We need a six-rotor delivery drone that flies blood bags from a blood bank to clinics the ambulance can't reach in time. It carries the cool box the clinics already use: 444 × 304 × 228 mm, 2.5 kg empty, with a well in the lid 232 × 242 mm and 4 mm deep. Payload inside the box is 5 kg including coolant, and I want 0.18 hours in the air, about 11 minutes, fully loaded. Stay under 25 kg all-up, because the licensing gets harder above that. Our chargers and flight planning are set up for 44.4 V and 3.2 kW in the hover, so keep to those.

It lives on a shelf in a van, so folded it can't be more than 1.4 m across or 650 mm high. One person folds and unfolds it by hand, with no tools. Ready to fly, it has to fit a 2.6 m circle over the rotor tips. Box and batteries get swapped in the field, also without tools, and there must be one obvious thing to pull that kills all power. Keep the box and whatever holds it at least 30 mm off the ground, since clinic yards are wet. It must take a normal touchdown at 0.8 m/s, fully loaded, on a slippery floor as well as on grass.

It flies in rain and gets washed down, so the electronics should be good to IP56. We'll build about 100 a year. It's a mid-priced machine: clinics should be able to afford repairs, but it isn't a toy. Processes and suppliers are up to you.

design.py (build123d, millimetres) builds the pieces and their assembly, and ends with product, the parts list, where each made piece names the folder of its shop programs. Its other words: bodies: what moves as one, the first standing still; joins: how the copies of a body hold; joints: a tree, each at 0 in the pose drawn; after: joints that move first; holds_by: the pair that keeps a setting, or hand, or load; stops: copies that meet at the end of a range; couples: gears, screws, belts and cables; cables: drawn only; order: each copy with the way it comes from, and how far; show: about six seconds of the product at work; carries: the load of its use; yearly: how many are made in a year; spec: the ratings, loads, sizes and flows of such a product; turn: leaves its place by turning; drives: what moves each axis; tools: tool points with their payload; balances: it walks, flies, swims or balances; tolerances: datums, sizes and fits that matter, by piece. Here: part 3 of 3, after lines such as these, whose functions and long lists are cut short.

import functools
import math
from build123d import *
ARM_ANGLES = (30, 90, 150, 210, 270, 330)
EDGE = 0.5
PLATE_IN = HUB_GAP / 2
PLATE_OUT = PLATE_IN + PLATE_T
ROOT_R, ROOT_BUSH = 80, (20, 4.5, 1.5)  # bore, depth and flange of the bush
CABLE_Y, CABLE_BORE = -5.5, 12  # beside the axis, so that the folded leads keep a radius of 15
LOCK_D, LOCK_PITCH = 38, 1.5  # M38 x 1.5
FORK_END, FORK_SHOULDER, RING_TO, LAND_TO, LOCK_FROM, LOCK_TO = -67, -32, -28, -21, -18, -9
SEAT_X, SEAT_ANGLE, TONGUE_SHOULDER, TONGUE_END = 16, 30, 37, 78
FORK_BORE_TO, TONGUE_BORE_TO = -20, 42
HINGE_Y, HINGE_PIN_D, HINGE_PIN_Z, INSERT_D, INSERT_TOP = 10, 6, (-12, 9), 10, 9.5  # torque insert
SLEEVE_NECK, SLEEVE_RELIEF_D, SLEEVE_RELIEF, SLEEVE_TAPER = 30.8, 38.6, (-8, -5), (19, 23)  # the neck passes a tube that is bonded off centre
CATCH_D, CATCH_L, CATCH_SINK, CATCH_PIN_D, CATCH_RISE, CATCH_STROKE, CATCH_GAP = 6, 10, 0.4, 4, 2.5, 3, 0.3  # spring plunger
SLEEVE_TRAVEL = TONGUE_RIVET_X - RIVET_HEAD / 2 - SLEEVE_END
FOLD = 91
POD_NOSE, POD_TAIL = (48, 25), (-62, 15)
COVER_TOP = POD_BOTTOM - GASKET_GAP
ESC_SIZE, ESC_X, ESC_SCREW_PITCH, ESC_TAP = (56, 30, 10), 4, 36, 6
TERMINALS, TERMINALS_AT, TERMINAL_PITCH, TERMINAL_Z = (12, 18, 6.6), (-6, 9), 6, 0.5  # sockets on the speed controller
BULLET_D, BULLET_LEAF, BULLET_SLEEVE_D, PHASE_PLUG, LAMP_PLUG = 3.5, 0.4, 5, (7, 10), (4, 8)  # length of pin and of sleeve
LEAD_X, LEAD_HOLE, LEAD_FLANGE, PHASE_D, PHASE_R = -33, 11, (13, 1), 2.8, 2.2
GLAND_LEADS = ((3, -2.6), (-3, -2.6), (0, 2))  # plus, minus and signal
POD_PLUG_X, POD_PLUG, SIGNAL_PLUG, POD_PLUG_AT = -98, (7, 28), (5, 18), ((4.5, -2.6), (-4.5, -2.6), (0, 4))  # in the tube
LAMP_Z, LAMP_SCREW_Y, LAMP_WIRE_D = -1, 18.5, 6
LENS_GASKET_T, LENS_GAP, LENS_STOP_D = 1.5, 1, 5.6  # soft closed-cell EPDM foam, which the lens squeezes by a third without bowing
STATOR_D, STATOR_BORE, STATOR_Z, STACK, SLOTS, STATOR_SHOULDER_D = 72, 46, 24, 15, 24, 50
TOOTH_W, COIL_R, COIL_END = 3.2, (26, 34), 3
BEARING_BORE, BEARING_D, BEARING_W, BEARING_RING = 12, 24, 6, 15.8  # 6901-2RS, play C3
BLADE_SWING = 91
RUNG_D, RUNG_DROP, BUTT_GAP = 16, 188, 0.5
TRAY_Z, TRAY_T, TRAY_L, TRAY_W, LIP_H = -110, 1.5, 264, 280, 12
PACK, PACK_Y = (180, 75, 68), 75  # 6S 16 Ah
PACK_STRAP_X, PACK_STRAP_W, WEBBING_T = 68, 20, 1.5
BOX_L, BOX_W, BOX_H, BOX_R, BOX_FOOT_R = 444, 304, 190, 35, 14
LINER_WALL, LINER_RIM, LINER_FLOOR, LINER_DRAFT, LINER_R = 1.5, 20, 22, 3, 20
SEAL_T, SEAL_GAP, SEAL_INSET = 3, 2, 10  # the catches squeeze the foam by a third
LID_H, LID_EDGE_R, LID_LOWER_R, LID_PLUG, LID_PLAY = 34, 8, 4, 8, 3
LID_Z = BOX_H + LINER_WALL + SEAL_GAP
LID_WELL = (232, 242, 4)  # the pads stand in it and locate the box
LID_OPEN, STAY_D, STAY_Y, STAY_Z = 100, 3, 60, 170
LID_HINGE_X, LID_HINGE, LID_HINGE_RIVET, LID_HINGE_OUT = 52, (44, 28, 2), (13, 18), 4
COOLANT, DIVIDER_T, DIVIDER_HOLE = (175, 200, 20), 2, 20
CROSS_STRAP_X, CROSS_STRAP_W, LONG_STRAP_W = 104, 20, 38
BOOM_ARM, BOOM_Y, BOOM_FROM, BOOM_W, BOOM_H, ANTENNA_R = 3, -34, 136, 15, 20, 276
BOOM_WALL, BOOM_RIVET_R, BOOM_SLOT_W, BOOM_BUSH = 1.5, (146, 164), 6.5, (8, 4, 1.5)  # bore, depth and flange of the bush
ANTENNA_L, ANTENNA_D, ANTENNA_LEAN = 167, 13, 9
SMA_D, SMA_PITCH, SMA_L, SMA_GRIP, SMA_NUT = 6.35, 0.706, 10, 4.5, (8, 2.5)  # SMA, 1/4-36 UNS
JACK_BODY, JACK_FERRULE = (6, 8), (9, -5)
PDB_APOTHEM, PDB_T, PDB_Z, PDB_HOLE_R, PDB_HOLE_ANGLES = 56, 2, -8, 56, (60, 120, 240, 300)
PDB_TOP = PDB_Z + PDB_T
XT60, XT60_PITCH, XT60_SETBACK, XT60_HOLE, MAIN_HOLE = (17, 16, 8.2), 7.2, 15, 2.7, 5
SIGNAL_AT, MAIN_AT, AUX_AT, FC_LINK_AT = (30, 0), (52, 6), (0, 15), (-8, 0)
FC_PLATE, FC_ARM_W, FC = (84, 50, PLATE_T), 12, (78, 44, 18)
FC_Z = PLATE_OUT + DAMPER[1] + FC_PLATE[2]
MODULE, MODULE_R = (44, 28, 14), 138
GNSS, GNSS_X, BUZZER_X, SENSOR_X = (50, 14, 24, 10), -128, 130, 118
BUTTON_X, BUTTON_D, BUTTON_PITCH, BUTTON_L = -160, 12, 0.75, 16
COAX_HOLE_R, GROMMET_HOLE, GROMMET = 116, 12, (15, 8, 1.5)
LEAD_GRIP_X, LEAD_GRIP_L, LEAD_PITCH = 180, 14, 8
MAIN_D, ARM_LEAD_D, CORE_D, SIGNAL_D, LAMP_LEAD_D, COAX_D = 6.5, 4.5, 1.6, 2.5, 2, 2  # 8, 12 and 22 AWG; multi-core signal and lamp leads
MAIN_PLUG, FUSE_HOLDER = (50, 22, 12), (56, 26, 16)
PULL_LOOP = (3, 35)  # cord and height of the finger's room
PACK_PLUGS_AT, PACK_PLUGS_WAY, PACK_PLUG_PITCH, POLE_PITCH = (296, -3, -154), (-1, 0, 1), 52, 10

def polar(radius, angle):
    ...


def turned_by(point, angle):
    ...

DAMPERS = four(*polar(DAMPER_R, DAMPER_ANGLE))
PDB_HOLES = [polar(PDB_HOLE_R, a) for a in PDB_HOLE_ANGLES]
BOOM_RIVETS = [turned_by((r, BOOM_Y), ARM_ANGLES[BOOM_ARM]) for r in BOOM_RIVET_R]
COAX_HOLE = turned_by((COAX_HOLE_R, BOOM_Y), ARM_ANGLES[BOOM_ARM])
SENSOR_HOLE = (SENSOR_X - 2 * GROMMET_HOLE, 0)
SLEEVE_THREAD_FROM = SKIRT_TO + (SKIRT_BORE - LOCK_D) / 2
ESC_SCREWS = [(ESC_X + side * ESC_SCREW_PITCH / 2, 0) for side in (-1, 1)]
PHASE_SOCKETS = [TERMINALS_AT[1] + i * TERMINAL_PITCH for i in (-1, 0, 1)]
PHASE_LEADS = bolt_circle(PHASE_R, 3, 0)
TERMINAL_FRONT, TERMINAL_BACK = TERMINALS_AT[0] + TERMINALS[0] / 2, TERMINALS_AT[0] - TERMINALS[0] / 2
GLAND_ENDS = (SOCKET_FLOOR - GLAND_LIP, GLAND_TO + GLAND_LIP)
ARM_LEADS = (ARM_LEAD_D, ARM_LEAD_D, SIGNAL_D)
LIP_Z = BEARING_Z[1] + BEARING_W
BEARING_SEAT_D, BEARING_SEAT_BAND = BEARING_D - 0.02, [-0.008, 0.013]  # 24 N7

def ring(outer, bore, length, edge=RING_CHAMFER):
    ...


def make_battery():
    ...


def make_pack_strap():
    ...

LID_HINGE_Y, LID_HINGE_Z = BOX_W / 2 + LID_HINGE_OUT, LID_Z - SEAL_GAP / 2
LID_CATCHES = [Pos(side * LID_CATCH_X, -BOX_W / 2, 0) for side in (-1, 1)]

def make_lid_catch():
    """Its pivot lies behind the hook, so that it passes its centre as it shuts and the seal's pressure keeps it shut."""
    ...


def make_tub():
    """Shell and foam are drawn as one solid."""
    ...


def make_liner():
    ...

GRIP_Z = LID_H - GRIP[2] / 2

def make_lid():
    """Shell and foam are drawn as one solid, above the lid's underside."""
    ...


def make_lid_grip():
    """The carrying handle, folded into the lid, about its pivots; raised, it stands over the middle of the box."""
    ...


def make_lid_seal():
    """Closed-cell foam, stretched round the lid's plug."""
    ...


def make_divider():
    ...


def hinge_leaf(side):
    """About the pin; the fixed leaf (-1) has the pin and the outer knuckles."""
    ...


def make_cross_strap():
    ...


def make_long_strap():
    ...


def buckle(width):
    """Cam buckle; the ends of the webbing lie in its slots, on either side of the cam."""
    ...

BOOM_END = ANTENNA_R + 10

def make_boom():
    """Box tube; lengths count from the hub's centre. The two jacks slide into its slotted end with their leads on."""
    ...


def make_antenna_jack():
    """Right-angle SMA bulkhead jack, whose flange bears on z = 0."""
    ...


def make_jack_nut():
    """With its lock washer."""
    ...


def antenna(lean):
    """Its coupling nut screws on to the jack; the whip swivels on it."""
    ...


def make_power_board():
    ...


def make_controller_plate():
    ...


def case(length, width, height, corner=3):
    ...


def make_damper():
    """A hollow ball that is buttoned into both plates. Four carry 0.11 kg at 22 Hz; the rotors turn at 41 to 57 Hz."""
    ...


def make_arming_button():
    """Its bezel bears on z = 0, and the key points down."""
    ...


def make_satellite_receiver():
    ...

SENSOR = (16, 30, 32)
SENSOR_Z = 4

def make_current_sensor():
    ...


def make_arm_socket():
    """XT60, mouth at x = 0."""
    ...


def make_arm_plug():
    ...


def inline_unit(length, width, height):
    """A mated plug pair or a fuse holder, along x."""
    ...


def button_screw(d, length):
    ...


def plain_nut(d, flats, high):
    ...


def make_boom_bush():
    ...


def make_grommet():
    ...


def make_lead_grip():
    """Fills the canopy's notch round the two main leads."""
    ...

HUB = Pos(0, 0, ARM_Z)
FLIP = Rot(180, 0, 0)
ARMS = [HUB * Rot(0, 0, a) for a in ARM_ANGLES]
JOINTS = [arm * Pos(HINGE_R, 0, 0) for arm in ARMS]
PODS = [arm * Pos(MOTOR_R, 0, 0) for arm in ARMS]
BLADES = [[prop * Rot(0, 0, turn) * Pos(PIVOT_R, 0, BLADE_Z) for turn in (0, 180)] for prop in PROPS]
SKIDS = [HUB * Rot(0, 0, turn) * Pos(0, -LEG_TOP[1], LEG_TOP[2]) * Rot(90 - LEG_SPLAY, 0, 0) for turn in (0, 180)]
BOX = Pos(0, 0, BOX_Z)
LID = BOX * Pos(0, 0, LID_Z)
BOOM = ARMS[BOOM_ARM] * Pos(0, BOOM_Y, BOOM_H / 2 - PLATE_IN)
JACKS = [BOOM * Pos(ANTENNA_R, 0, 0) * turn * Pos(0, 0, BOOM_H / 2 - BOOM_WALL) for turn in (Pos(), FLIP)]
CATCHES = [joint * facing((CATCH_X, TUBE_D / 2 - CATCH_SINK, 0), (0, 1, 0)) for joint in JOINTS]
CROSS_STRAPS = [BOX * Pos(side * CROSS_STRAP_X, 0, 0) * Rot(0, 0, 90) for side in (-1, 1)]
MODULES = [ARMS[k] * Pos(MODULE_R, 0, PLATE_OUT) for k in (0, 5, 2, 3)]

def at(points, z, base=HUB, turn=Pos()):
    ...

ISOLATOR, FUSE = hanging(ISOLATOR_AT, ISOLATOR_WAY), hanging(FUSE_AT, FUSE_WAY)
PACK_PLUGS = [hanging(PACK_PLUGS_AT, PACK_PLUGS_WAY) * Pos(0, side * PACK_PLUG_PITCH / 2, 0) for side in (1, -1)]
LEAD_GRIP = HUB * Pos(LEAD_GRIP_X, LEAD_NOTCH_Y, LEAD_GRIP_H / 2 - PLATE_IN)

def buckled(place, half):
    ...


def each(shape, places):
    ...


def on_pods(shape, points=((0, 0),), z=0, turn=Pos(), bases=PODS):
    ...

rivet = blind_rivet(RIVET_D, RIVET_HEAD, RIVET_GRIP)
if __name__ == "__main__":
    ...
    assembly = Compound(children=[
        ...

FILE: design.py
        *each(make_battery(), at([(0, -PACK_Y), (0, PACK_Y)], TRAY_Z)),  # Battery
        *each(make_pack_strap(), at([(x, y) for y in (-PACK_Y, PACK_Y) for x in (-PACK_STRAP_X, PACK_STRAP_X)], TRAY_Z)),  # Battery strap
        *each(inline_unit(*MAIN_PLUG), [ISOLATOR, *PACK_PLUGS]),  # Main plug
        FUSE * inline_unit(*FUSE_HOLDER),  # Fuse holder-1
        BOX * make_tub(),  # Tub-1
        BOX * make_liner(),  # Liner-1
        LID * Pos(0, 0, -SEAL_T) * make_lid_seal(),  # Lid seal-1
        LID * make_lid(),  # Lid-1
        LID * Pos(0, 0, GRIP_Z) * make_lid_grip(),  # Lid grip-1
        *each(make_lid_catch(), [LID * catch for catch in LID_CATCHES]),  # Lid catch
        *each(hinge_leaf(-1), at([(-LID_HINGE_X, LID_HINGE_Y), (LID_HINGE_X, LID_HINGE_Y)], LID_HINGE_Z, BOX)),  # Tub hinge leaf
        *each(hinge_leaf(1), at([(-LID_HINGE_X, LID_HINGE_Y), (LID_HINGE_X, LID_HINGE_Y)], LID_HINGE_Z, BOX)),  # Lid hinge leaf
        *each(case(*COOLANT, 12), at([(side * (COOLANT[0] / 2 + 2), 0) for side in (-1, 1)], LINER_FLOOR, BOX)),  # Coolant pack
        BOX * Pos(0, 0, LINER_FLOOR + COOLANT[2]) * make_divider(),  # Divider-1
        BOX * Pos(0, 35, LINER_FLOOR + COOLANT[2] + DIVIDER_T) * case(50, 32, 12),  # Logger-1
        *each(make_cross_strap(), CROSS_STRAPS),  # Cross strap
        BOX * make_long_strap(),  # Long strap-1
        *each(buckle(CROSS_STRAP_W), [buckled(place, BOX_W / 2) for place in CROSS_STRAPS]),  # Cross buckle
        buckled(BOX, BOX_L / 2) * buckle(LONG_STRAP_W),  # Long buckle-1
        BOOM * make_boom(),  # Antenna boom-1
        *each(make_boom_bush(), [BOOM * Pos(BOOM_FROM, 0, 0), BOOM * Pos(BOOM_END, 0, 0) * Rot(0, 0, 180)]),  # Boom bush
        *each(rivet, at(BOOM_RIVETS, -PLATE_OUT, turn=FLIP)),  # Boom rivet
        *each(make_antenna_jack(), JACKS),  # Antenna jack
        *on_pods(make_jack_nut(), z=BOOM_WALL, bases=JACKS),  # Jack nut
        JACKS[0] * Pos(0, 0, SMA_L - SMA_GRIP) * antenna(ANTENNA_LEAN),  # Upper antenna-1
        JACKS[1] * Pos(0, 0, SMA_L - SMA_GRIP) * antenna(0),  # Lower antenna-1
        HUB * Pos(0, 0, PDB_Z) * make_power_board(),  # Power board-1
        *each(plain_nut(3, 5.5, PDB_Z + PLATE_IN), at(PDB_HOLES, -PLATE_IN)),  # Board spacer
        *each(button_screw(3, 6), at(PDB_HOLES, -PLATE_OUT, turn=FLIP) + at(PDB_HOLES, PDB_TOP)),  # Board screw
        *on_pods(make_arm_socket(), [(PDB_APOTHEM, 0)], PDB_TOP, bases=ARMS),  # Arm socket
        *on_pods(make_arm_plug(), [(PDB_APOTHEM, 0)], PDB_TOP, bases=ARMS),  # Arm plug
        HUB * Pos(SENSOR_X, 0, -PLATE_IN) * make_current_sensor(),  # Current sensor-1
        LEAD_GRIP * make_lead_grip(),  # Lead grommet-1
        *each(make_grommet(), at([COAX_HOLE, SENSOR_HOLE], PLATE_IN)),  # Plate grommet
        *each(make_damper(), at(DAMPERS, PLATE_OUT)),  # Damper
        HUB * Pos(0, 0, FC_Z - FC_PLATE[2]) * make_controller_plate(),  # Controller plate-1
        HUB * Pos(0, 0, FC_Z) * case(*FC),  # Flight controller-1
        MODULES[0] * case(*MODULE),  # Converter 5 V-1
        MODULES[1] * case(*MODULE),  # Converter 12 V-1
        MODULES[2] * case(*MODULE),  # Control receiver-1
        MODULES[3] * case(*MODULE),  # Telemetry radio-1
        HUB * Pos(GNSS_X, 0, PLATE_OUT) * make_satellite_receiver(),  # Satellite receiver-1
        HUB * Pos(BUZZER_X, 0, PLATE_OUT) * ring(24, 0, 10, 1),  # Buzzer-1
        HUB * Pos(BUTTON_X, 0, -PLATE_OUT) * make_arming_button(),  # Arming button-1
        HUB * Pos(BUTTON_X, 0, -PLATE_IN) * plain_nut(BUTTON_D, 18, 6),  # Button nut-1
    ])


# ---------------------------------------------------------------- how it goes together and works
ALL = range(len(ARM_ANGLES))
UP, DOWN = [0, 0, 1], [0, 0, -1]
OUTWARD = [[*polar(1, a), 0] for a in ARM_ANGLES]


def of(piece, k, count=1):
    """The copies of a piece that belong to the k-th arm, skid or foot."""
    return [f"{piece}-{k * count + i + 1}" for i in range(count)]


def one(piece, k):
    return f"{piece}-{k + 1}"


def every(piece, count):
    return of(piece, 0, count)


def blades(k):
    return of("Blade CW" if k % 2 else "Blade CCW", k // 2, 2)


def point(place, *local):
    return list((place * Pos(*local)).position)


def heading(place, *local):
    return list(Vector(point(place, *local)) - place.position)


def put(copies, way=None, travel=40, **more):
    return {"put": [copies] if isinstance(copies, str) else copies, **({"from": list(way), "travel": travel} if way else {}), **more}


def group(name, *steps):
    return {"group": name, "steps": list(steps)}


def back(way):
    return [-v for v in way]


def arm_steps(k):
    out, n = OUTWARD[k], k + 1
    outer, inner, rivets, bushes = [of(piece, k, 2) for piece in ("Bearing outer ring", "Bearing inner ring", "Rivet", "Fold bush")]
    return [
        group(f"bell {n}", put(one("Bell", k)), put(one("Shaft", k), UP), put(one("Magnet ring", k), DOWN)),
        group(f"motor {n}", put(one("Motor base", k)), put([outer[1], inner[1]], DOWN), put(one("Outer spacer", k), DOWN), put(one("Inner spacer", k), DOWN),
              put([outer[0], inner[0]], DOWN), put(one("Stator", k), UP), put(f"@bell {n}", UP), put(one("End washer", k), DOWN), put(one("Shaft screw", k), DOWN)),
        group(f"lamp {n}", put(one("Lens", k)), put(one("Lamp board", k), back(out), 10)),
        group(f"cover {n}", put(one("Pod cover", k)), put(one("Breather", k), UP), put(one("Speed controller", k), UP), put(of("Controller screw", k, 2), DOWN), put(one("Pod bumper", k), DOWN),
              put(of("Phase plug", k, 3), out, 30), put(one("Lamp plug", k), back(out), 20)),
        group(f"pod {n}", put(one("Pod", k)), put(one("Lead seal", k), UP), put(one("Motor ring", k), UP), put(f"@motor {n}", UP), put(of("Motor screw", k, 4), DOWN, 50),
              put(one("Lens gasket", k), out), put(f"@lamp {n}", out), put(of("Lens screw", k, 2), out),
              put(one("Cover gasket", k), DOWN), put(f"@cover {n}", DOWN), put(of("Cover screw", k, 6), DOWN), put(one("Pod gland", k), back(out), 70),
              put([*of("Pod plug", k, 2), one("Signal plug", k)], back(out))),
        group(f"tongue {n}", put(one("Hinge tongue", k)), put(bushes[1], back(out)), put([one("Catch body", k), one("Catch pin", k)], heading(JOINTS[k], 0, 1, 0))),
        group(f"arm {n}", put(one("Inner tube", k)), put(one("Root bush", k), back(out), 15), put(one("Hinge fork", k), out, 50), put(rivets[0], UP), put(bushes[0], out),
              put(one("Sleeve ring", k), out), put(f"@tongue {n}", out), put([one("Hinge insert", k), one("Hinge pin", k)], UP),
              put(one("Lock sleeve", k), out, 110, aside={one("Catch pin", k): heading(JOINTS[k], 0, -CATCH_STROKE, 0)}), put(one("Outer tube", k), out, 60), put(rivets[1], UP),
              put(f"@pod {n}", out, 60), put(one("Pod pin", k), UP), put(of("Pod screw", k, 2), UP)),
    ]


def mount_steps(k):
    """An arm is laid in its clamps, capped and plugged in before the next one comes."""
    return [put(f"@arm {k + 1}", UP, 60), put(of("Root cap", k, 2), UP), put(of("Clamp bolt", k, 4), UP), put(one("Arm plug", k), path=[[10 * v for v in OUTWARD[k]], [0, 0, 40]])]


def skid_steps(k):
    along, normal = heading(SKIDS[k], 1, 0, 0), heading(SKIDS[k], 0, 0, 1)
    shells, brackets = of("Foot shell", k, 4), of("Leg bracket", k, 2)
    return [group(f"skid {k + 1}", put(one("Right leg", k)), put(one("Rung", k), back(along)), put(one("Left leg", k), back(along)),
                  put(brackets[0], back(along), 50), put(brackets[1], along, 50), put(of("Leg rivet", k, 4), DOWN, 15),
                  put(shells[1::2], back(normal)), put(one("Runner", k), normal),
                  put(shells[0::2], normal), put(of("Foot bolt", k, 4), normal), put(of("Foot nut", k, 4), back(normal)))]


def cable(d, finish, *through):
    return {"d": d, "finish": finish, "through": list(through)}


def via(place, local, way, body="frame"):
    return [body, point(place, *local), heading(place, *Vector(*way).normalized())]


def run(place, corners, radius, body="frame"):
    """A lead laid along straight lines with round corners."""
    corners = [Vector(*c) for c in corners]
    ways = [(b - a).normalized() for a, b in zip(corners, corners[1:])]
    stops = [(corners[0], ways[0])]
    for corner, a, b in zip(corners[1:], ways, ways[1:]):
        reach = radius * math.tan(math.radians(a.get_angle(b)) / 2)
        stops += [(corner - a * reach, a), (corner + b * reach, b)]
    return [via(place, p, w, body) for p, w in stops + [(corners[-1], ways[-1])]]


X_WAY = (1, 0, 0)
SLACK, SLACK_PITCH = 8.5, 42
ROOT_LEADS, FOLD_LEADS = ((2.4, -1.8), (-2.4, -1.8), (0, 2.4)), ((-0.7, 2.4), (-0.7, -2.4), (3, 0))  # plus, minus and signal


def arm_cables(k):
    """The loom is fed in from the hub, its pod plugs one after the other; at the fold it wears a braided sleeve."""
    arm, pod, outer = ARMS[k], PODS[k], f"arm {k + 1}"
    starts = [*[[via(arm, (PDB_APOTHEM + 9, side * XT60_PITCH / 2, PDB_TOP + XT60[2] / 2), X_WAY)] for side in (1, -1)],
              run(arm, [(*SIGNAL_AT, PDB_TOP), (*SIGNAL_AT, 5), (PDB_APOTHEM + 9, 0, 5)], 9)]
    leads = []
    for i, (d, colour, plug) in enumerate(zip(ARM_LEADS, ("red rubber", "black rubber", "white rubber"), (POD_PLUG, POD_PLUG, SIGNAL_PLUG))):
        (y, z), first = FOLD_LEADS[i], ROOT_R + 0.6 * SLACK_PITCH
        # The waves leave the 25 mm that the fold takes up
        inner = [via(arm, (first + n * SLACK_PITCH, y + (n < 6) * (-1) ** n * SLACK, z), X_WAY) for n in range(1, 7)]
        fold = [via(JOINTS[k], (x, CABLE_Y + y, z), X_WAY, body) for x, body in ((FORK_BORE_TO, "frame"), (-FORK_BORE_TO, outer), (TONGUE_BORE_TO, outer))]
        beyond = [via(JOINTS[k], (TONGUE_END + n * SLACK_PITCH, y + (n > 0) * (-1) ** n * SLACK, z), X_WAY, outer) for n in range(4)]
        leads.append(cable(d, colour, *starts[i], via(arm, (first, *ROOT_LEADS[i]), X_WAY), *inner, *fold, *beyond, via(pod, (POD_PLUG_X - plug[1] / 2, *POD_PLUG_AT[i]), X_WAY, outer)))
        tail = [(POD_PLUG_X + plug[1] / 2, *POD_PLUG_AT[i]), *[(x, *GLAND_LEADS[i]) for x in GLAND_ENDS], (ESC_X - ESC_SIZE[0] / 2, GLAND_LEADS[i][0], COVER_TOP + ESC_SIZE[2] - d / 2 - 0.2)]
        leads.append(cable(d, colour, *[via(pod, p, X_WAY, outer) for p in tail]))
    # Phase and lamp leads lie in loops, so that they are plugged in with the cover hanging open
    bend, sleeve_end, z = 3.1 * PHASE_D, TERMINAL_FRONT + PHASE_PLUG[1], TERMINAL_Z
    for i, ((x, y), socket) in enumerate(zip([PHASE_LEADS[n] for n in (0, 1, 2)], PHASE_SOCKETS)):
        lane, turn = PHASE_SOCKETS[0] - 2 * bend - 0.2 - 3 * i, sleeve_end + bend + 0.2 + 3 * i
        corners = [(LEAD_X + x, y, STATOR_Z - COIL_END), (LEAD_X + x, y, z), (-13 - 1.5 * i, lane, z), (turn, lane, z), (turn, socket, z), (sleeve_end, socket, z)]
        leads.append(cable(PHASE_D, "black rubber", *run(pod, corners, bend, outer)))
    bend, sleeve_end, socket = 3.1 * LAMP_LEAD_D, TERMINAL_BACK - LAMP_PLUG[1], TERMINALS_AT[1] - 1
    lane, turn = socket + 2 * bend + 0.6, sleeve_end - bend - 0.2
    corners = [(POD_NOSE[0] + LENS_GAP, 0, LAMP_Z), (36, 0, LAMP_Z), (21, lane, z), (turn, lane, z), (turn, socket, z), (sleeve_end, socket, z)]
    return [*leads, cable(LAMP_LEAD_D, "red rubber", *run(pod, corners, bend, outer))]

def supply_cables():
    """Each pack's own plug, the harness that sets the two in series, fuse, isolating plug and power board."""
    pole, plug, fuse, lay = POLE_PITCH / 2, MAIN_PLUG[0] / 2, FUSE_HOLDER[0] / 2, 3.1 * MAIN_D
    crest, beside = PDB_TOP + lay + EDGE, (FUSE_HOLDER[2] + MAIN_D) / 2 + 1
    leads = []

    def loop(start, end, reach):
        """A U between two places that face the same way."""
        return run(Pos(), [point(start, 0, 0, 0), point(start, reach, 0, 0), point(end, reach, 0, 0), point(end, 0, 0, 0)], lay)

    def socket(pack, side):
        return PACK_PLUGS[pack] * Pos(-plug, side * pole, 0) * Rot(0, 0, 180)
    for side, colour in ((1, "red rubber"), (-1, "black rubber")):
        y = side * MAIN_AT[1]
        leads.append(cable(MAIN_D, colour, *run(HUB, [(MAIN_AT[0], y, PDB_TOP), (MAIN_AT[0], y, crest), (MAIN_AT[0] + lay + EDGE, y, crest)], lay),
                           *[via(HUB, (SENSOR_X + dx, y, SENSOR_Z), X_WAY) for dx in (-8, 8)],
                           *[via(LEAD_GRIP, (end * LEAD_GRIP_L / 2, side * LEAD_PITCH / 2, 0), X_WAY) for end in (-1, 1)], via(ISOLATOR, (-plug, side * pole, 0), X_WAY)))
        for pack, y in enumerate((-PACK_Y, PACK_Y)):
            leads.append(cable(MAIN_D, colour, via(PACK_PLUGS[pack], (plug, side * pole, 0), X_WAY), via(HUB, (215, y / 2 - side * pole, -98), (-1, y / 400, 0.3)),
                               via(HUB, (PACK[0] / 2, 0.7 * y - side * pole, -88), (-1, 0, 0))))
    return [*leads,
            cable(MAIN_D, "red rubber", via(ISOLATOR, (plug, pole, 0), X_WAY), via(FUSE, (-fuse, 0, 0), X_WAY)),
            cable(MAIN_D, "red rubber", *loop(FUSE * Pos(fuse, 0, 0), socket(0, 1), lay + 6)),
            cable(MAIN_D, "black rubber", *loop(socket(0, -1), socket(1, 1), lay + EDGE)),
            cable(MAIN_D, "black rubber", via(ISOLATOR, (plug, -pole, 0), X_WAY), via(FUSE, (-fuse, -pole, beside), X_WAY), *loop(FUSE * Pos(fuse, -pole, beside), socket(1, -1), lay + 12))]


def control_cables():
    lay, module_z, fc_z = 3.4 * SIGNAL_D, PLATE_OUT + MODULE[2] / 2, FC_Z + FC[2] / 2
    inner, outer, flank, riser = MODULE_R - MODULE[0] / 2, MODULE_R + MODULE[0] / 2, MODULE[1] / 2, FC_PLATE[1] / 2 + 13

    def link(k, sx, sy, z):
        """From a module to the flight controller."""
        return [via(ARMS[k], (inner, 0, module_z + z), (-1, 0, 0)), via(HUB, (sx * FC[0] / 2, sy * 14, fc_z + z), (-sx, 0, 0))]
    leads, feeds = [link(2, -1, 1, 4), link(3, -1, -1, 0)], []  # data of control receiver and telemetry radio
    for core, colour in ((CORE_D / 2 + 0.2, "red rubber"), (-CORE_D / 2 - 0.2, "black rubber")):
        feeds += [cable(CORE_D, colour, *link(0, 1, 1, core)), cable(CORE_D, colour, *link(2, -1, 1, core))]  # 5 V from the converter, and on to the control receiver
        for k, side in ((0, 1), (5, -1)):  # power board to the converters
            feeds.append(cable(CORE_D, colour, via(HUB, (AUX_AT[0] - core, side * AUX_AT[1], PDB_TOP), UP), via(HUB, (14 - core, side * 26, 12 + core), (0.8, side * 0.35, 0.5)),
                               via(HUB, (42, side * 34, 27 + core), (1, side * 0.35, 0.45)), via(ARMS[k], (inner - 24, side * 8, 36 + core), X_WAY),
                               via(ARMS[k], (inner, side * 8, module_z + core), X_WAY)))
        z = module_z + core  # 12 V to the telemetry radio
        feeds.append(cable(CORE_D, colour, via(ARMS[5], (MODULE_R, -flank, z), (0, -1, 0)), via(HUB, (70, -106, z), (-1, 0, 0)), via(HUB, (-70, -106, z), (-1, 0, 0)),
                           via(ARMS[3], (MODULE_R, flank, z), (0, -1, 0))))
    # Six throttle lines and the battery's voltage, between flight controller and power board
    leads.append([via(HUB, (*FC_LINK_AT, PDB_TOP), UP), via(HUB, (-8, 22, 16), (0, 1, 0.3)), via(HUB, (-8, riser, 32), UP), via(HUB, (-8, FC[1] / 2, fc_z + 2), (0, -1, 0))])
    # Arming button, satellite receiver, buzzer and current sensor
    leads.append(run(HUB, [(BUTTON_X, 0, BUTTON_L - PLATE_OUT), (BUTTON_X, 0, 5), (-PDB_APOTHEM - 4, -6, 5), (-PDB_APOTHEM - 4, -6, fc_z - 3), (-FC[0] / 2, -6, fc_z - 3)], lay))
    leads.append([via(HUB, (GNSS_X + GNSS[0] / 2, 0, PLATE_OUT + GNSS[3] + 5), X_WAY), via(HUB, (-FC[0] / 2, 0, fc_z), X_WAY)])
    leads.append([via(HUB, (BUZZER_X - 12, 0, PLATE_OUT + 6), (-1, 0, 0.2)), via(HUB, (90, 0, fc_z + 2), (-1, 0, 0.3)), via(HUB, (FC[0] / 2, 4, fc_z + 4), (-1, 0, 0))])
    leads.append([*run(HUB, [(SENSOR_X - SENSOR[0] / 2, 0, -10), (*SENSOR_HOLE, -10), (*SENSOR_HOLE, PLATE_OUT)], lay),
                  via(HUB, (70, -4, fc_z - 2), (-1, 0, 0)), via(HUB, (FC[0] / 2, -4, fc_z - 2), (-1, 0, 0))])
    coax = []
    for k, side, jack in ((2, -1, JACKS[0]), (3, 1, JACKS[1])):  # from the jacks through the boom; the slim MMCX plugs at the radios pass bush and grommet
        y, z = BOOM_Y + side * 1.2, BOOM_H / 2 - PLATE_IN
        start = [via(ARMS[3], (MODULE_R, -flank, module_z), (0, -1, 0))] if k == 3 else [
            via(ARMS[2], (inner + 4, flank, module_z), (0, 1, 0)), via(HUB, (-98, 12, 28), (0, -1, 0)), via(HUB, (-103, -16, 33), (-0.6, -1, 0))]
        coax.append(cable(COAX_D, "black rubber", *start, *run(ARMS[BOOM_ARM], [(COAX_HOLE_R, y, PLATE_OUT - 2), (COAX_HOLE_R, y, z), (ANTENNA_R - 40, y, z)], 3.3 * COAX_D),
                          via(jack, (-JACK_FERRULE[0], 0, JACK_FERRULE[1]), X_WAY)))
    return [cable(SIGNAL_D, "grey rubber", *lead) for lead in leads] + feeds + coax


CORD_D, KNOT_X = 6, (-82, 66)


def lashings(turn):
    """Cords from a rung to the cross straps, which keep the box from swaying."""
    side = HUB * Rot(0, 0, turn)
    _, y, z = point(HUB.inverse() * SKIDS[0], 0, -RUNG_DROP, 0)
    wall, r = -BOX_W / 2 - WEBBING_T - CORD_D / 2, (RUNG_D + CORD_D) / 2

    def cord(x, first, last):
        wraps = []
        for i in range(9):
            c, s = polar(1, 90 * i - 60)
            wraps.append(via(side, (x + (i - 4) * CORD_D / 3.4, y + r * c, z + r * s), (0.1, -s, c)))
        return cable(CORD_D, "black fabric", via(side, first, Vector(x - 7, y, z) - Vector(first)), *wraps, via(side, last, Vector(last) - Vector(x + 7, y, z)))
    return [cord(KNOT_X[0], (-CROSS_STRAP_X - 14, wall, -270), (-CROSS_STRAP_X + 4, wall, -280)), cord(KNOT_X[1], (KNOT_X[1] - 40, wall, -275), (CROSS_STRAP_X, wall, -305))]


def pull_loop():
    """A cord round the outer half of the isolating plug, knotted under it, with room for a finger above."""
    length, width, height = MAIN_PLUG
    d, reach = PULL_LOOP
    x, side, low, high = length / 4, (width + d) / 2, -(height + d) / 2, (height + d) / 2 + reach
    corners = [(x, 1, low), (x, side, low), (x, side, high), (x, -side, high), (x, -side, low), (x, -1, low)]
    return cable(d, "red fabric", *run(ISOLATOR, corners, height / 3 + d / 2))


def lid_stay():
    """A cord from the liner's end wall to the lid's plug; it hangs in a loop and comes taut with the lid open."""
    wall = BOX_L / 2 - LINER_RIM - (BOX_H + LINER_WALL - STAY_Z) * math.tan(math.radians(LINER_DRAFT))
    bend, top = 3.1 * STAY_D, LID_Z - LID_PLUG
    near, far = bend + EDGE - wall, 3 * bend + 1 - wall
    opened = Vector(far, *turned_by((STAY_Y - LID_HINGE_Y, top - LID_HINGE_Z), -LID_OPEN)) + Vector(0, LID_HINGE_Y, LID_HINGE_Z)
    length = (opened - Vector(-wall, STAY_Y, STAY_Z)).length
    low = (far + wall + STAY_Z + top - 3 * (2 - math.pi / 2) * bend - length) / 2
    return cable(STAY_D, "white fabric", *run(BOX, [(x, STAY_Y, z) for x, z in ((-wall, STAY_Z), (near, STAY_Z), (near, low), (far, low), (far, top))], bend))


def made(folder, material, finish, **more):
    return {"folder": folder, "material": material, "finish": finish, **more}


def unit(name, grams, finish="black plastic", material="ABS", **more):
    return {"bought": name, "grams": grams, "finish": finish, "material": material, **more}


def steel(name):
    return {"bought": name, "finish": "blackened steel"}


def thread(male, d, pitch, start, end):
    return {"male": male, "d": d, "pitch": pitch, "from": list(start), "to": list(end)}


ALLOY, BLACK, COATED, BLUE = "aluminium 6061-T6", "#1d1e20 anodised", "#1d1e20 paint", "#2079b5 plastic"
MOTOR = "frameless outrunner motor 7215, 24N28P, 100 rpm/V, 44.4 V 1600 W"
COOL_BOX = "foam-filled cool box 17 l with hinged lid, seal, stay cord, two over-centre catches and swing handle"
TORQUE_HINGE = "torque hinge insert 10 with knurled case and knurled pin 6, 2 N m both ways"
PLUNGER = "smooth spring plunger 6 x 10 with pin 4, stroke 3, 6 to 10 N"
SLEEVE_TURN = 360 * SLEEVE_TRAVEL / LOCK_PITCH
SPIN = [-1 if k % 2 else 1 for k in ALL]

product = {
    "name": "Six-rotor medical delivery drone",
    "yearly": 100,
    "pieces": {
        "Lower plate": made("lower_plate", ALLOY, BLACK),
        "Upper plate": made("upper_plate", ALLOY, BLACK),
        "Root clamp": made("root_clamp", ALLOY, BLACK),
        "Root cap": made("root_cap", ALLOY, BLACK),
        "Canopy": made("canopy", "ASA", "#e2482b plastic"),
        "Canopy post": made("canopy_post", ALLOY, BLACK),
        "Inner tube": made("inner_tube", ALLOY, BLACK),
        "Outer tube": made("outer_tube", ALLOY, BLACK),
        "Hinge fork": made("hinge_fork", ALLOY, "#55575a anodised", threads=[thread(True, LOCK_D, LOCK_PITCH, (LOCK_FROM, 0, 0), (LOCK_TO, 0, 0))]),
        "Hinge tongue": made("hinge_tongue", ALLOY, "#55575a anodised"),
        "Lock sleeve": made("lock_sleeve", ALLOY, BLACK, threads=[thread(False, LOCK_D, LOCK_PITCH, (SLEEVE_THREAD_FROM, 0, 0), (SLEEVE_RELIEF[0], 0, 0))]),
        "Pod": made("pod", "aluminium A356", COATED),
        "Pod cover": made("pod_cover", ALLOY, BLACK),
        "Cover gasket": made("cover_gasket", "rubber EPDM", "black rubber"),
        "Lens": made("lens", "PC", "#7dff8a plastic"),
        "Lens gasket": made("lens_gasket", "foam", "black rubber"),
        "Lamp board": made("lamp_board", "FR4", "green"),
        "Motor base": made("motor_base", ALLOY, BLACK),
        "Bell": made("bell", ALLOY, BLACK),
        "Shaft": made("shaft", "stainless steel 420", "stainless steel"),
        "Inner spacer": made("inner_spacer", "stainless steel 303", "stainless steel"),
        "Outer spacer": made("outer_spacer", ALLOY, "aluminium"),
        "End washer": made("end_washer", "stainless steel 303", "stainless steel"),
        "Blade hub": made("blade_hub", "aluminium 7075-T6", BLACK),
        "Blade plate": made("blade_plate", ALLOY, BLACK),
        "Pivot bush": made("pivot_bush", "stainless steel 303", "stainless steel"),
        "Friction washer": made("friction_washer", "acetal (POM)", "white plastic"),
        "Blade CCW": made("blade_ccw", "PA6-GF30", "#303134 plastic"),
        "Blade CW": made("blade_cw", "PA6-GF30", "#303134 plastic"),
        "Right leg": made("right_leg", ALLOY, COATED),
        "Left leg": made("left_leg", ALLOY, COATED),
        "Rung": made("rung", ALLOY, COATED),
        "Runner": made("runner", ALLOY, COATED),
        "Foot shell": made("foot_shell", "PA6", "black plastic"),
        "Leg bracket": made("leg_bracket", ALLOY, BLACK),
        "Leg block": made("leg_block", ALLOY, BLACK),
        "Tray post": made("tray_post", ALLOY, BLACK),
        "Battery tray": made("battery_tray", "aluminium 5052-H32", BLACK),
        "Box pad": made("box_pad", "rubber EPDM", "black rubber"),
        "Divider": made("divider", "PP", "white plastic"),
        "Cross strap": made("cross_strap", "fabric", "black fabric"),
        "Long strap": made("long_strap", "fabric", "black fabric"),
        "Antenna boom": made("antenna_boom", ALLOY, BLACK),
        "Power board": made("power_board", "FR4", "green"),
        "Controller plate": made("controller_plate", ALLOY, BLACK),
        "Stator": unit(MOTOR, 240, "copper", "electrical steel M270-35A"),
        "Magnet ring": unit(MOTOR, 125, COATED, "mild steel S235"),
        "Bearing outer ring": {"bought": "BEARING 6901"},
        "Bearing inner ring": {"bought": "BEARING 6901"},
        "Hinge insert": unit(TORQUE_HINGE, 5, "steel", "steel C45"),
        "Hinge pin": unit(TORQUE_HINGE, 4.5, "steel", "steel C45"),
        "Catch body": unit(PLUNGER, 1.2, "stainless steel", "stainless steel 303"),
        "Catch pin": unit(PLUNGER, 0.6, "stainless steel", "stainless steel 303"),
        "Fold bush": unit("nylon cable bush 14 x 12 with rounded mouths", 0.6, material="PA6"),
        "Root bush": unit("open rubber bush for tube 30 x 1.5", 2, "black rubber", "rubber EPDM"),
        "Speed controller": unit("potted brushless speed controller 60 A, 6-14S, sensorless, with heat plate, bullet sockets and 12 V lamp output", 60, BLACK, ALLOY,
                                 threads=[thread(False, 3, 0.5, (x, y, COVER_TOP), (x, y, COVER_TOP + ESC_TAP)) for x, y in ESC_SCREWS]),
        "Phase plug": unit("bullet plug 3.5 with coloured sleeve, 40 A", 1, "brass", "brass C360"),
        "Lamp plug": unit("two-pole barrel plug 3.5, 1 A", 0.5),
        "Pod plug": unit("sleeved bullet plug pair 4, 60 A, male on plus and female on minus", 3, material="PA6"),
        "Signal plug": unit("keyed two-pole lead plug pair 5, sealed", 1, material="PA6"),
        "Pod gland": unit("slit three-lead rubber sealing grommet 16", 4, "black rubber", "rubber EPDM"),
        "Breather": unit("self-adhesive membrane vent 10 on polyester backing, IP67", 0.05, "white plastic", "PET"),
        "Pod bumper": {"bought": "FOOT 10x3", "finish": "black rubber"},
        "Motor ring": {"bought": "ORING 45x1.5", "material": "rubber EPDM"},
        "Lead seal": unit("slit three-lead rubber sealing grommet 11 with two flanges", 1, "black rubber", "rubber EPDM"),
        "Lead grommet": unit("two-lead rubber grommet and cord grip 20 x 14", 4, "black rubber", "rubber EPDM"),
        "Plate grommet": unit("rubber grommet 12 x 8", 0.6, "black rubber", "rubber EPDM"),
        "Boom bush": unit("open rubber end bush for box tube 20 x 15", 1, "black rubber", "rubber EPDM"),
        "Battery": unit("lithium-polymer pack 6S 22.2 V 16 Ah 15C with protection, thermistor and balance plug", 2050, "#cfd3d1 plastic"),
        "Battery strap": unit("hook-and-loop battery strap 20 x 350", 8, "black fabric", "fabric"),
        "Main plug": unit("QS8 anti-spark plug pair, two poles, 110 A, 250 A peak", 30, "#f0a84a plastic", "PA6"),
        "Fuse holder": unit("inline fuse holder with 150 A 58 V slow fuse", 40, "#f0a84a plastic", "PA6"),
        "Arm socket": unit("XT60PW board socket 60 A", 5, "yellow plastic", "brass C260"),
        "Arm plug": unit("XT60 lead plug 60 A", 4, "yellow plastic", "PA6"),
        "Current sensor": unit("Hall current sensor 200 A", 18),
        "Flight controller": unit("flight controller 5 V 3 W with two inertial units and barometer", 75, "#3a3d42 plastic"),
        "Converter 5 V": unit("step-down converter 60 V to 5 V 5 A", 28),
        "Converter 12 V": unit("step-down converter 60 V to 12 V 3 A", 28),
        "Control receiver": unit("control receiver 2.4 GHz 5 V", 16),
        "Telemetry radio": unit("telemetry radio 868 MHz 12 V 2 W", 24),
        "Satellite receiver": unit("satellite receiver with compass 5 V", 40),
        "Buzzer": unit("piezo buzzer 5 V", 5),
        "Arming button": unit("lit push button switch M12, IP67, 5 V", 6, "red plastic", threads=[thread(True, BUTTON_D, BUTTON_PITCH, (0, 0, 0), (0, 0, BUTTON_L - 4))]),
        "Upper antenna": unit("swivel whip antenna 2.4 GHz with SMA plug", 18, threads=[thread(False, SMA_D, SMA_PITCH, (0, 0, 0), (0, 0, SMA_GRIP))]),
        "Lower antenna": unit("swivel whip antenna 868 MHz with SMA plug", 18, threads=[thread(False, SMA_D, SMA_PITCH, (0, 0, 0), (0, 0, SMA_GRIP))]),
        "Antenna jack": unit("right-angle SMA bulkhead jack on an RG178 lead with MMCX plug", 5, "brass", "brass C360", threads=[thread(True, SMA_D, SMA_PITCH, (0, 0, 0), (0, 0, SMA_L))]),
        "Jack nut": unit("SMA bulkhead nut with lock washer", 0.6, "brass", "brass C360", threads=[thread(False, SMA_D, SMA_PITCH, (0, 0, 0), (0, 0, SMA_NUT[1]))]),
        "Damper": unit("hollow silicone damper ball 14 x 10, 0.5 N/mm", 0.8, "black rubber", "silicone"),
        "Board spacer": unit("brass hexagon spacer M3 x 12", 2, "brass", "brass C360", threads=[thread(False, 3, 0.5, (0, 0, 0), (0, 0, PDB_Z + PLATE_IN))]),
        "Sleeve ring": {"bought": "ORING 36x1.5", "material": "rubber EPDM"},
        "Rivet": unit("blind rivet 3.2 x 8", 0.4, BLACK, "aluminium 5052-H32", set=True),
        "Boom rivet": unit("blind rivet 3.2 x 8", 0.4, BLACK, "aluminium 5052-H32", set=True),
        "Leg rivet": unit("high-strength blind rivet 4.8 x 12, 3 kN", 2, BLACK, "aluminium 5052-H32", set=True),
        "Tub": unit(COOL_BOX, 1150, BLUE, "HDPE"),
        "Liner": unit(COOL_BOX, 420, "white plastic", "HDPE"),
        "Lid": unit(COOL_BOX, 700, "white plastic", "HDPE"),
        "Lid seal": unit(COOL_BOX, 10, "white rubber", "foam"),
        "Lid grip": unit(COOL_BOX, 130, BLUE, "PP"),
        "Lid catch": unit(COOL_BOX, 6, "grey plastic", "acetal (POM)"),
        "Tub hinge leaf": unit(COOL_BOX, 22, "stainless steel", "stainless steel 304"),
        "Lid hinge leaf": unit(COOL_BOX, 20, "stainless steel", "stainless steel 304"),
        "Coolant pack": unit("coolant pack 0.6 l", 620, "#9fd0ee plastic", "HDPE", prop=True),
        "Logger": unit("self-powered temperature logger", 18, "grey plastic"),
        "Cross buckle": unit("cam buckle 20", 14, material="acetal (POM)"),
        "Long buckle": unit("cam buckle 38", 26, material="acetal (POM)"),
        "Clamp bolt": steel("ISO4762 M4x16"), "Plate screw": steel("ISO7380 M4x8"), "Root pin": {"bought": "ISO2338 4x8"},
        "Canopy screw": steel("ISO7380 M4x10"), "Post screw": steel("ISO7380 M4x10"), "Button nut": {"bought": "ISO4035 M12x0.75"},
        "Pod pin": {"bought": "ISO2338 3x6"}, "Pod screw": steel("ISO4762 M4x16"),
        "Controller screw": steel("ISO7380 M3x8"), "Cover screw": steel("ISO7380 M3x10"), "Lens screw": steel("ISO7380 M3x8"), "Board screw": steel("ISO7380 M3x6"),
        "Motor screw": steel("ISO4762 M4x16"), "Shaft screw": steel("ISO7380 M5x10"),
        "Propeller screw": steel("ISO4762 M3x25"), "Pivot screw": steel("ISO7380 M5x18"),
        "Blade spring": unit("disc spring DIN 2093 C 16 x 8.2 x 0.4, 115 N at 0.7", 0.5, "stainless steel", "stainless steel 304", flexible=True),
        "Foot bolt": steel("ISO7380 M4x35"), "Foot nut": steel("ISO10511 M4"), "Leg screw": steel("ISO4762 M5x50"),
    },
    "bodies": {
        "frame": ["Lower plate-1"],
        **{f"arm {k + 1}": [*[one(piece, k) for piece in ("Hinge tongue", "Hinge insert", "Catch body", "Outer tube", "Pod", "Pod pin", "Pod gland", "Signal plug", "Speed controller", "Lamp plug",
                                                          "Lead seal", "Cover gasket", "Pod cover", "Breather", "Pod bumper", "Lens gasket", "Lamp board", "Lens", "Motor ring", "Motor base",
                                                          "Stator", "Outer spacer")], of("Rivet", k, 2)[1], of("Fold bush", k, 2)[1],
                            *[c for piece in ("Pod screw", "Pod plug", "Controller screw", "Lens screw", "Bearing outer ring") for c in of(piece, k, 2)],
                            *of("Phase plug", k, 3), *of("Cover screw", k, 6), *of("Motor screw", k, 4)] for k in ALL},
        **{f"sleeve {k + 1}": [one("Lock sleeve", k)] for k in ALL},
        **{f"catch {k + 1}": [one("Catch pin", k)] for k in ALL},
        **{f"rotor {k + 1}": [*[one(piece, k) for piece in ("Bell", "Magnet ring", "Shaft", "Inner spacer", "End washer", "Shaft screw", "Blade hub", "Blade plate")],
                              *[c for piece in ("Bearing inner ring", "Pivot screw", "Pivot bush", "Blade spring") for c in of(piece, k, 2)],
                              *of("Propeller screw", k, 4), *of("Friction washer", k, 4)] for k in ALL},
        **{f"blade {k + 1}{letter}": [copy] for k in ALL for letter, copy in zip("ab", blades(k))},
    },
    # Every screw in a tapped hole has a locking patch, and every nut a nylon insert or a lock washer.
    "joins": [
        *[join for k in ALL for join in (
            [one("Root pin", k), of("Root clamp", k, 2)[0], "press"], [one("Root bush", k), one("Inner tube", k), "press"],
            [one("Hinge fork", k), one("Inner tube", k), "glue"], [one("Hinge tongue", k), one("Outer tube", k), "glue"],
            [of("Rivet", k, 2)[0], one("Hinge fork", k), "stake"], [of("Rivet", k, 2)[1], one("Hinge tongue", k), "stake"],
            [one("Hinge pin", k), one("Hinge fork", k), "press"], [one("Hinge insert", k), one("Hinge tongue", k), "press"], [one("Catch body", k), one("Hinge tongue", k), "glue"],
            *[[bush, one(piece, k), "press"] for bush, piece in zip(of("Fold bush", k, 2), ("Hinge fork", "Hinge tongue"))],
            [one("Pod", k), one("Outer tube", k), "clamp"], [one("Pod pin", k), one("Pod", k), "press"], [one("Lead seal", k), one("Pod", k), "press"],
            [one("Pod gland", k), one("Pod", k), "press"], [one("Breather", k), one("Pod cover", k), "glue"], [one("Pod bumper", k), one("Pod cover", k), "glue"],
            [one("Stator", k), one("Motor base", k), "glue"], [one("Magnet ring", k), one("Bell", k), "glue"], [one("Shaft", k), one("Bell", k), "press"],
            *[[race, one("Motor base", k), "press"] for race in of("Bearing outer ring", k, 2)],
            *[[race, one("Shaft", k), "press"] for race in of("Bearing inner ring", k, 2)],
            [one("Arm socket", k), "Power board-1", "solder"],
            # Plugs hold by their sprung pins and are pulled by hand
            [one("Arm plug", k), one("Arm socket", k), "press"], *[[plug, one("Speed controller", k), "press"] for plug in [*of("Phase plug", k, 3), one("Lamp plug", k)]])],
        *[[one("Rung", k), one(piece, k), "weld"] for k in (0, 1) for piece in ("Right leg", "Left leg")],  # TIG; the soft-bent loop is aged after welding, 8 hours at 175 C
        *[[bracket, one(piece, k), "glue"] for k in (0, 1) for bracket, piece in zip(of("Leg bracket", k, 2), ("Right leg", "Left leg"))],
        *[[rivet, one(piece, k), "stake"] for k in (0, 1) for i, piece in enumerate(("Right leg", "Left leg")) for rivet in of("Leg rivet", 2 * k + i, 2)],
        *[[pad, "Battery tray-1", "glue"] for pad in every("Box pad", 2)],
        # The straps are closed by hook-and-loop or by cam buckle, not knotted
        *[[band, one("Battery", k), "tie"] for k in (0, 1) for band in of("Battery strap", k, 2)],
        *[[band, "Battery tray-1", "tie"] for band in every("Cross strap", 2)],
        *[[band, "Tub-1", "tie"] for band in [*every("Cross strap", 2), "Long strap-1"]],
        *[[bush, "Antenna boom-1", "press"] for bush in every("Boom bush", 2)], *[[rivet, "Antenna boom-1", "stake"] for rivet in every("Boom rivet", 2)],
        *[[damper, plate, "snap"] for damper in every("Damper", 4) for plate in ("Upper plate-1", "Controller plate-1")],
        *[[catch, "Tub-1", "snap"] for catch in every("Lid catch", 2)],
        *[[pack, "Liner-1", "rests"] for pack in every("Coolant pack", 2)], *[["Divider-1", pack, "rests"] for pack in every("Coolant pack", 2)], ["Logger-1", "Divider-1", "rests"],
        # These stick on double-sided foam tape
        *[[f"{piece}-1", "Upper plate-1", "glue"] for piece in ("Converter 5 V", "Converter 12 V", "Control receiver", "Telemetry radio", "Satellite receiver", "Buzzer")],
        ["Flight controller-1", "Controller plate-1", "glue"], ["Current sensor-1", "Lower plate-1", "glue"], ["Lead grommet-1", "Lower plate-1", "glue"],
    ],
    "joints": [joint for k in ALL for joint in (
        {"name": f"fold {k + 1}", "type": "hinge", "on": "frame", "moves": f"arm {k + 1}", "at": point(JOINTS[k], 0, HINGE_Y, 0), "axis": UP, "range": [0, FOLD],
         "after": {f"catch {k + 1}": CATCH_STROKE, f"lock {k + 1}.turn": SLEEVE_TURN}, "holds_by": [one("Hinge insert", k), one("Hinge pin", k)]},
        {"name": f"catch {k + 1}", "type": "slide", "on": f"arm {k + 1}", "moves": f"catch {k + 1}", "at": point(CATCHES[k], 0, 0, 0), "axis": heading(CATCHES[k], 0, 0, -1),
         "range": [0, CATCH_STROKE]},
        {"name": f"lock {k + 1}", "type": "turn-slide", "on": f"arm {k + 1}", "moves": f"sleeve {k + 1}", "at": point(JOINTS[k], 0, 0, 0), "axis": OUTWARD[k],
         "range": {"slide": [0, SLEEVE_TRAVEL], "turn": [0, SLEEVE_TURN]}, "after": {f"catch {k + 1}": CATCH_STROKE}},
        {"name": f"rotor {k + 1}", "type": "hinge", "on": f"arm {k + 1}", "moves": f"rotor {k + 1}", "at": point(PODS[k], 0, 0, STATOR_Z), "axis": UP},
        *[{"name": f"pivot {k + 1}{letter}", "type": "hinge", "on": f"rotor {k + 1}", "moves": f"blade {k + 1}{letter}", "at": point(root, 0, 0, 0), "axis": UP,
           "range": [-BLADE_SWING, BLADE_SWING], "holds_by": [washer, copy]} for letter, root, washer, copy in zip("ab", BLADES[k], of("Friction washer", k, 4), blades(k))])],
    "couples": [{"follows": f"lock {k + 1}.slide", "drive": f"lock {k + 1}.turn", "ratio": LOCK_PITCH / 360, "between": [one("Lock sleeve", k), one("Hinge fork", k)]} for k in ALL],
    "stops": [{"joint": f"fold {k + 1}", "at": end, "between": [one("Hinge tongue", k), one("Hinge fork", k)]} for k in ALL for end in (0, FOLD)],
    # Direct drive: 44 N of thrust for 1.8 N m at 2460 rpm in loaded hover, 84 N for 3.4 N m at 3400 rpm
    "drives": [{"joint": f"rotor {k + 1}", "by": [one("Stator", k), one("Magnet ring", k)], "rated": 2.2, "peak": 3.6, "speed": 3400 * 6} for k in ALL],
    "tools": [{"on": "Liner-1", "at": point(BOX, 0, 0, BOX_H / 2), "payload_kg": 5}],
    "balances": True,
    "tolerances": {"Motor base": {"general": "ISO 2768-mK", "features": [{"at": [BEARING_SEAT_D / 2, 0, LIP_Z - BEARING_W / 2], "size": BEARING_SEAT_BAND, "ra": 0.8}]}},
    # 44.4 V: two 6S packs, each with its own two-pole plug, in series by the harness; 72 A in hover and 190 A for seconds, 8 AWG, through 150 A fuse,
    #   isolating plug and current sensor to the power board. Pulling the isolating plug cuts everything. A mated plug pair is drawn as one body
    # Battery voltage: a divider on the power board gives the flight controller 2.67 V at 50.4 V, for its warning at 42.6 V and its return home.
    # Each motor: three plugged phase leads from its own 60 A speed controller, which takes 32 A peak by two 12 AWG leads from an XT60 socket of the
    #   power board and its throttle by a twisted pair; all three part at plugs in the tube's end. No encoder and no brake: the controller reads the
    #   idle phase and brakes electrically.
    # 12 V lamp outputs, 25 mA: from each speed controller to its lamp board.
    # 12 V, 3 A: converter from the power board to the telemetry radio.
    # 5 V, 5 A: converter from the power board to the flight controller, which feeds control receiver, satellite receiver, arming button, buzzer and current sensor.
    # Stop: the arming button under the hub's rear edge and the transmitter's guarded switch cut all six throttle lines in the flight controller.
    "cables": [*[c for k in ALL for c in arm_cables(k)], *supply_cables(), *control_cables(), *lashings(0), *lashings(180), pull_loop(), lid_stay()],
    "order": [
        *[step for k in ALL for step in arm_steps(k)], *skid_steps(0), *skid_steps(1),
        group("power board", put("Power board-1"), put(every("Arm socket", 6), UP)),
        group("deck", put("Upper plate-1"), put(every("Plate grommet", 2), UP, 10), put(every("Canopy post", 4), UP), put(every("Canopy screw", 4), DOWN), put(every("Damper", 4), UP),
              put("Controller plate-1", UP), put("Flight controller-1", UP)),
        group("boom", put("Antenna boom-1"), put(every("Antenna jack", 2), OUTWARD[BOOM_ARM]), put("Jack nut-1", UP), put("Jack nut-2", DOWN),
              put("Boom bush-1", back(OUTWARD[BOOM_ARM]), 10), put("Boom bush-2", OUTWARD[BOOM_ARM], 10)),
        group("box", put(["Tub-1", "Liner-1"]), put(every("Coolant pack", 2), UP, 200), put("Divider-1", UP, 200), put("Logger-1", UP, 200),
              put(["Lid-1", "Lid seal-1", "Lid grip-1"], UP), *[put([one("Tub hinge leaf", k), one("Lid hinge leaf", k)], (0, 1, 0), 20) for k in (0, 1)],
              put(every("Lid catch", 2), (0, -1, 0), 20)),
        put("Lower plate-1"),
        put(every("Tray post", 8), DOWN), put(every("Post screw", 8), UP),
        put(every("Board spacer", 4), UP), put(of("Board screw", 0, 4), DOWN), put("@power board", UP), put(of("Board screw", 1, 4), UP),
        put(["Current sensor-1", "@boom", "Lead grommet-1"], UP), put(every("Boom rivet", 2), DOWN), put("Arming button-1", DOWN), put("Button nut-1", UP),
        put(every("Root clamp", 12), UP), put(of("Plate screw", 0, 24), DOWN), put(every("Root pin", 6), UP),
        *[step for k in ALL for step in mount_steps(k)],
        put(every("Leg block", 4), UP), put("@deck", UP), put(of("Plate screw", 1, 24), UP),
        put("@skid 1", DOWN, 120), put("@skid 2", DOWN, 120), put(every("Leg screw", 8), UP, 60),
        put(["Converter 5 V-1", "Converter 12 V-1", "Control receiver-1", "Telemetry radio-1", "Satellite receiver-1", "Buzzer-1"], UP),
        put("Canopy-1", UP, 90), put(of("Canopy screw", 1, 4), UP),
        put("Battery tray-1", DOWN), put(of("Post screw", 1, 8), DOWN), put(every("Box pad", 2), DOWN),
        put(every("Blade hub", 6), UP), put(every("Pivot bush", 12), UP), put([c for k in ALL for c in of("Friction washer", k, 4)[:2]], UP), put([c for k in ALL for c in blades(k)], UP),
        put([c for k in ALL for c in of("Friction washer", k, 4)[2:]], UP), put(every("Blade spring", 12), UP),
        put(every("Blade plate", 6), UP), put(every("Propeller screw", 24), UP), put(every("Pivot screw", 12), UP),
        put(every("Battery", 2), X_WAY, 260), put(every("Battery strap", 4), in_place="threaded"),
        put("@box", path=[[0, 0, -2 * LID_WELL[2]], [560, 0, 0]]), put(every("Cross buckle", 2), (0, 1, 0), 20), put("Long buckle-1", X_WAY, 20),
        put(every("Cross strap", 2), in_place="threaded"), put("Long strap-1", in_place="threaded"),
        put("Upper antenna-1", UP, 10), put("Lower antenna-1", DOWN, 10),
        put([*every("Main plug", 3), "Fuse holder-1"], X_WAY, 200),
    ],
    "show": [
        {"light": True, "seconds": 0.5},
        {"move": {f"rotor {k + 1}": SPIN[k] * 1800 for k in ALL}, "seconds": 3.5, "steady": True},
        {"move": {f"catch {k + 1}": CATCH_STROKE for k in ALL}, "seconds": 0.3},
        {"move": {f"lock {k + 1}.turn": SLEEVE_TURN for k in ALL}, "seconds": 1},
        {"move": {f"fold {k + 1}": 90 for k in ALL}, "seconds": 1.5},
    ],
    "carries": [{"on": ["Liner-1"], "newtons": 50}],
    # IP56 is the rating of the pods and of the bought housings; hub and packs lie open under the canopy
    "spec": {"grams": 20200, "volts": 44.4, "watts": 3200, "ip": 56, "run_hours": 0.18, "loads": [{"on": "Bell-1", "newtons": 84, "way": UP}]},
}
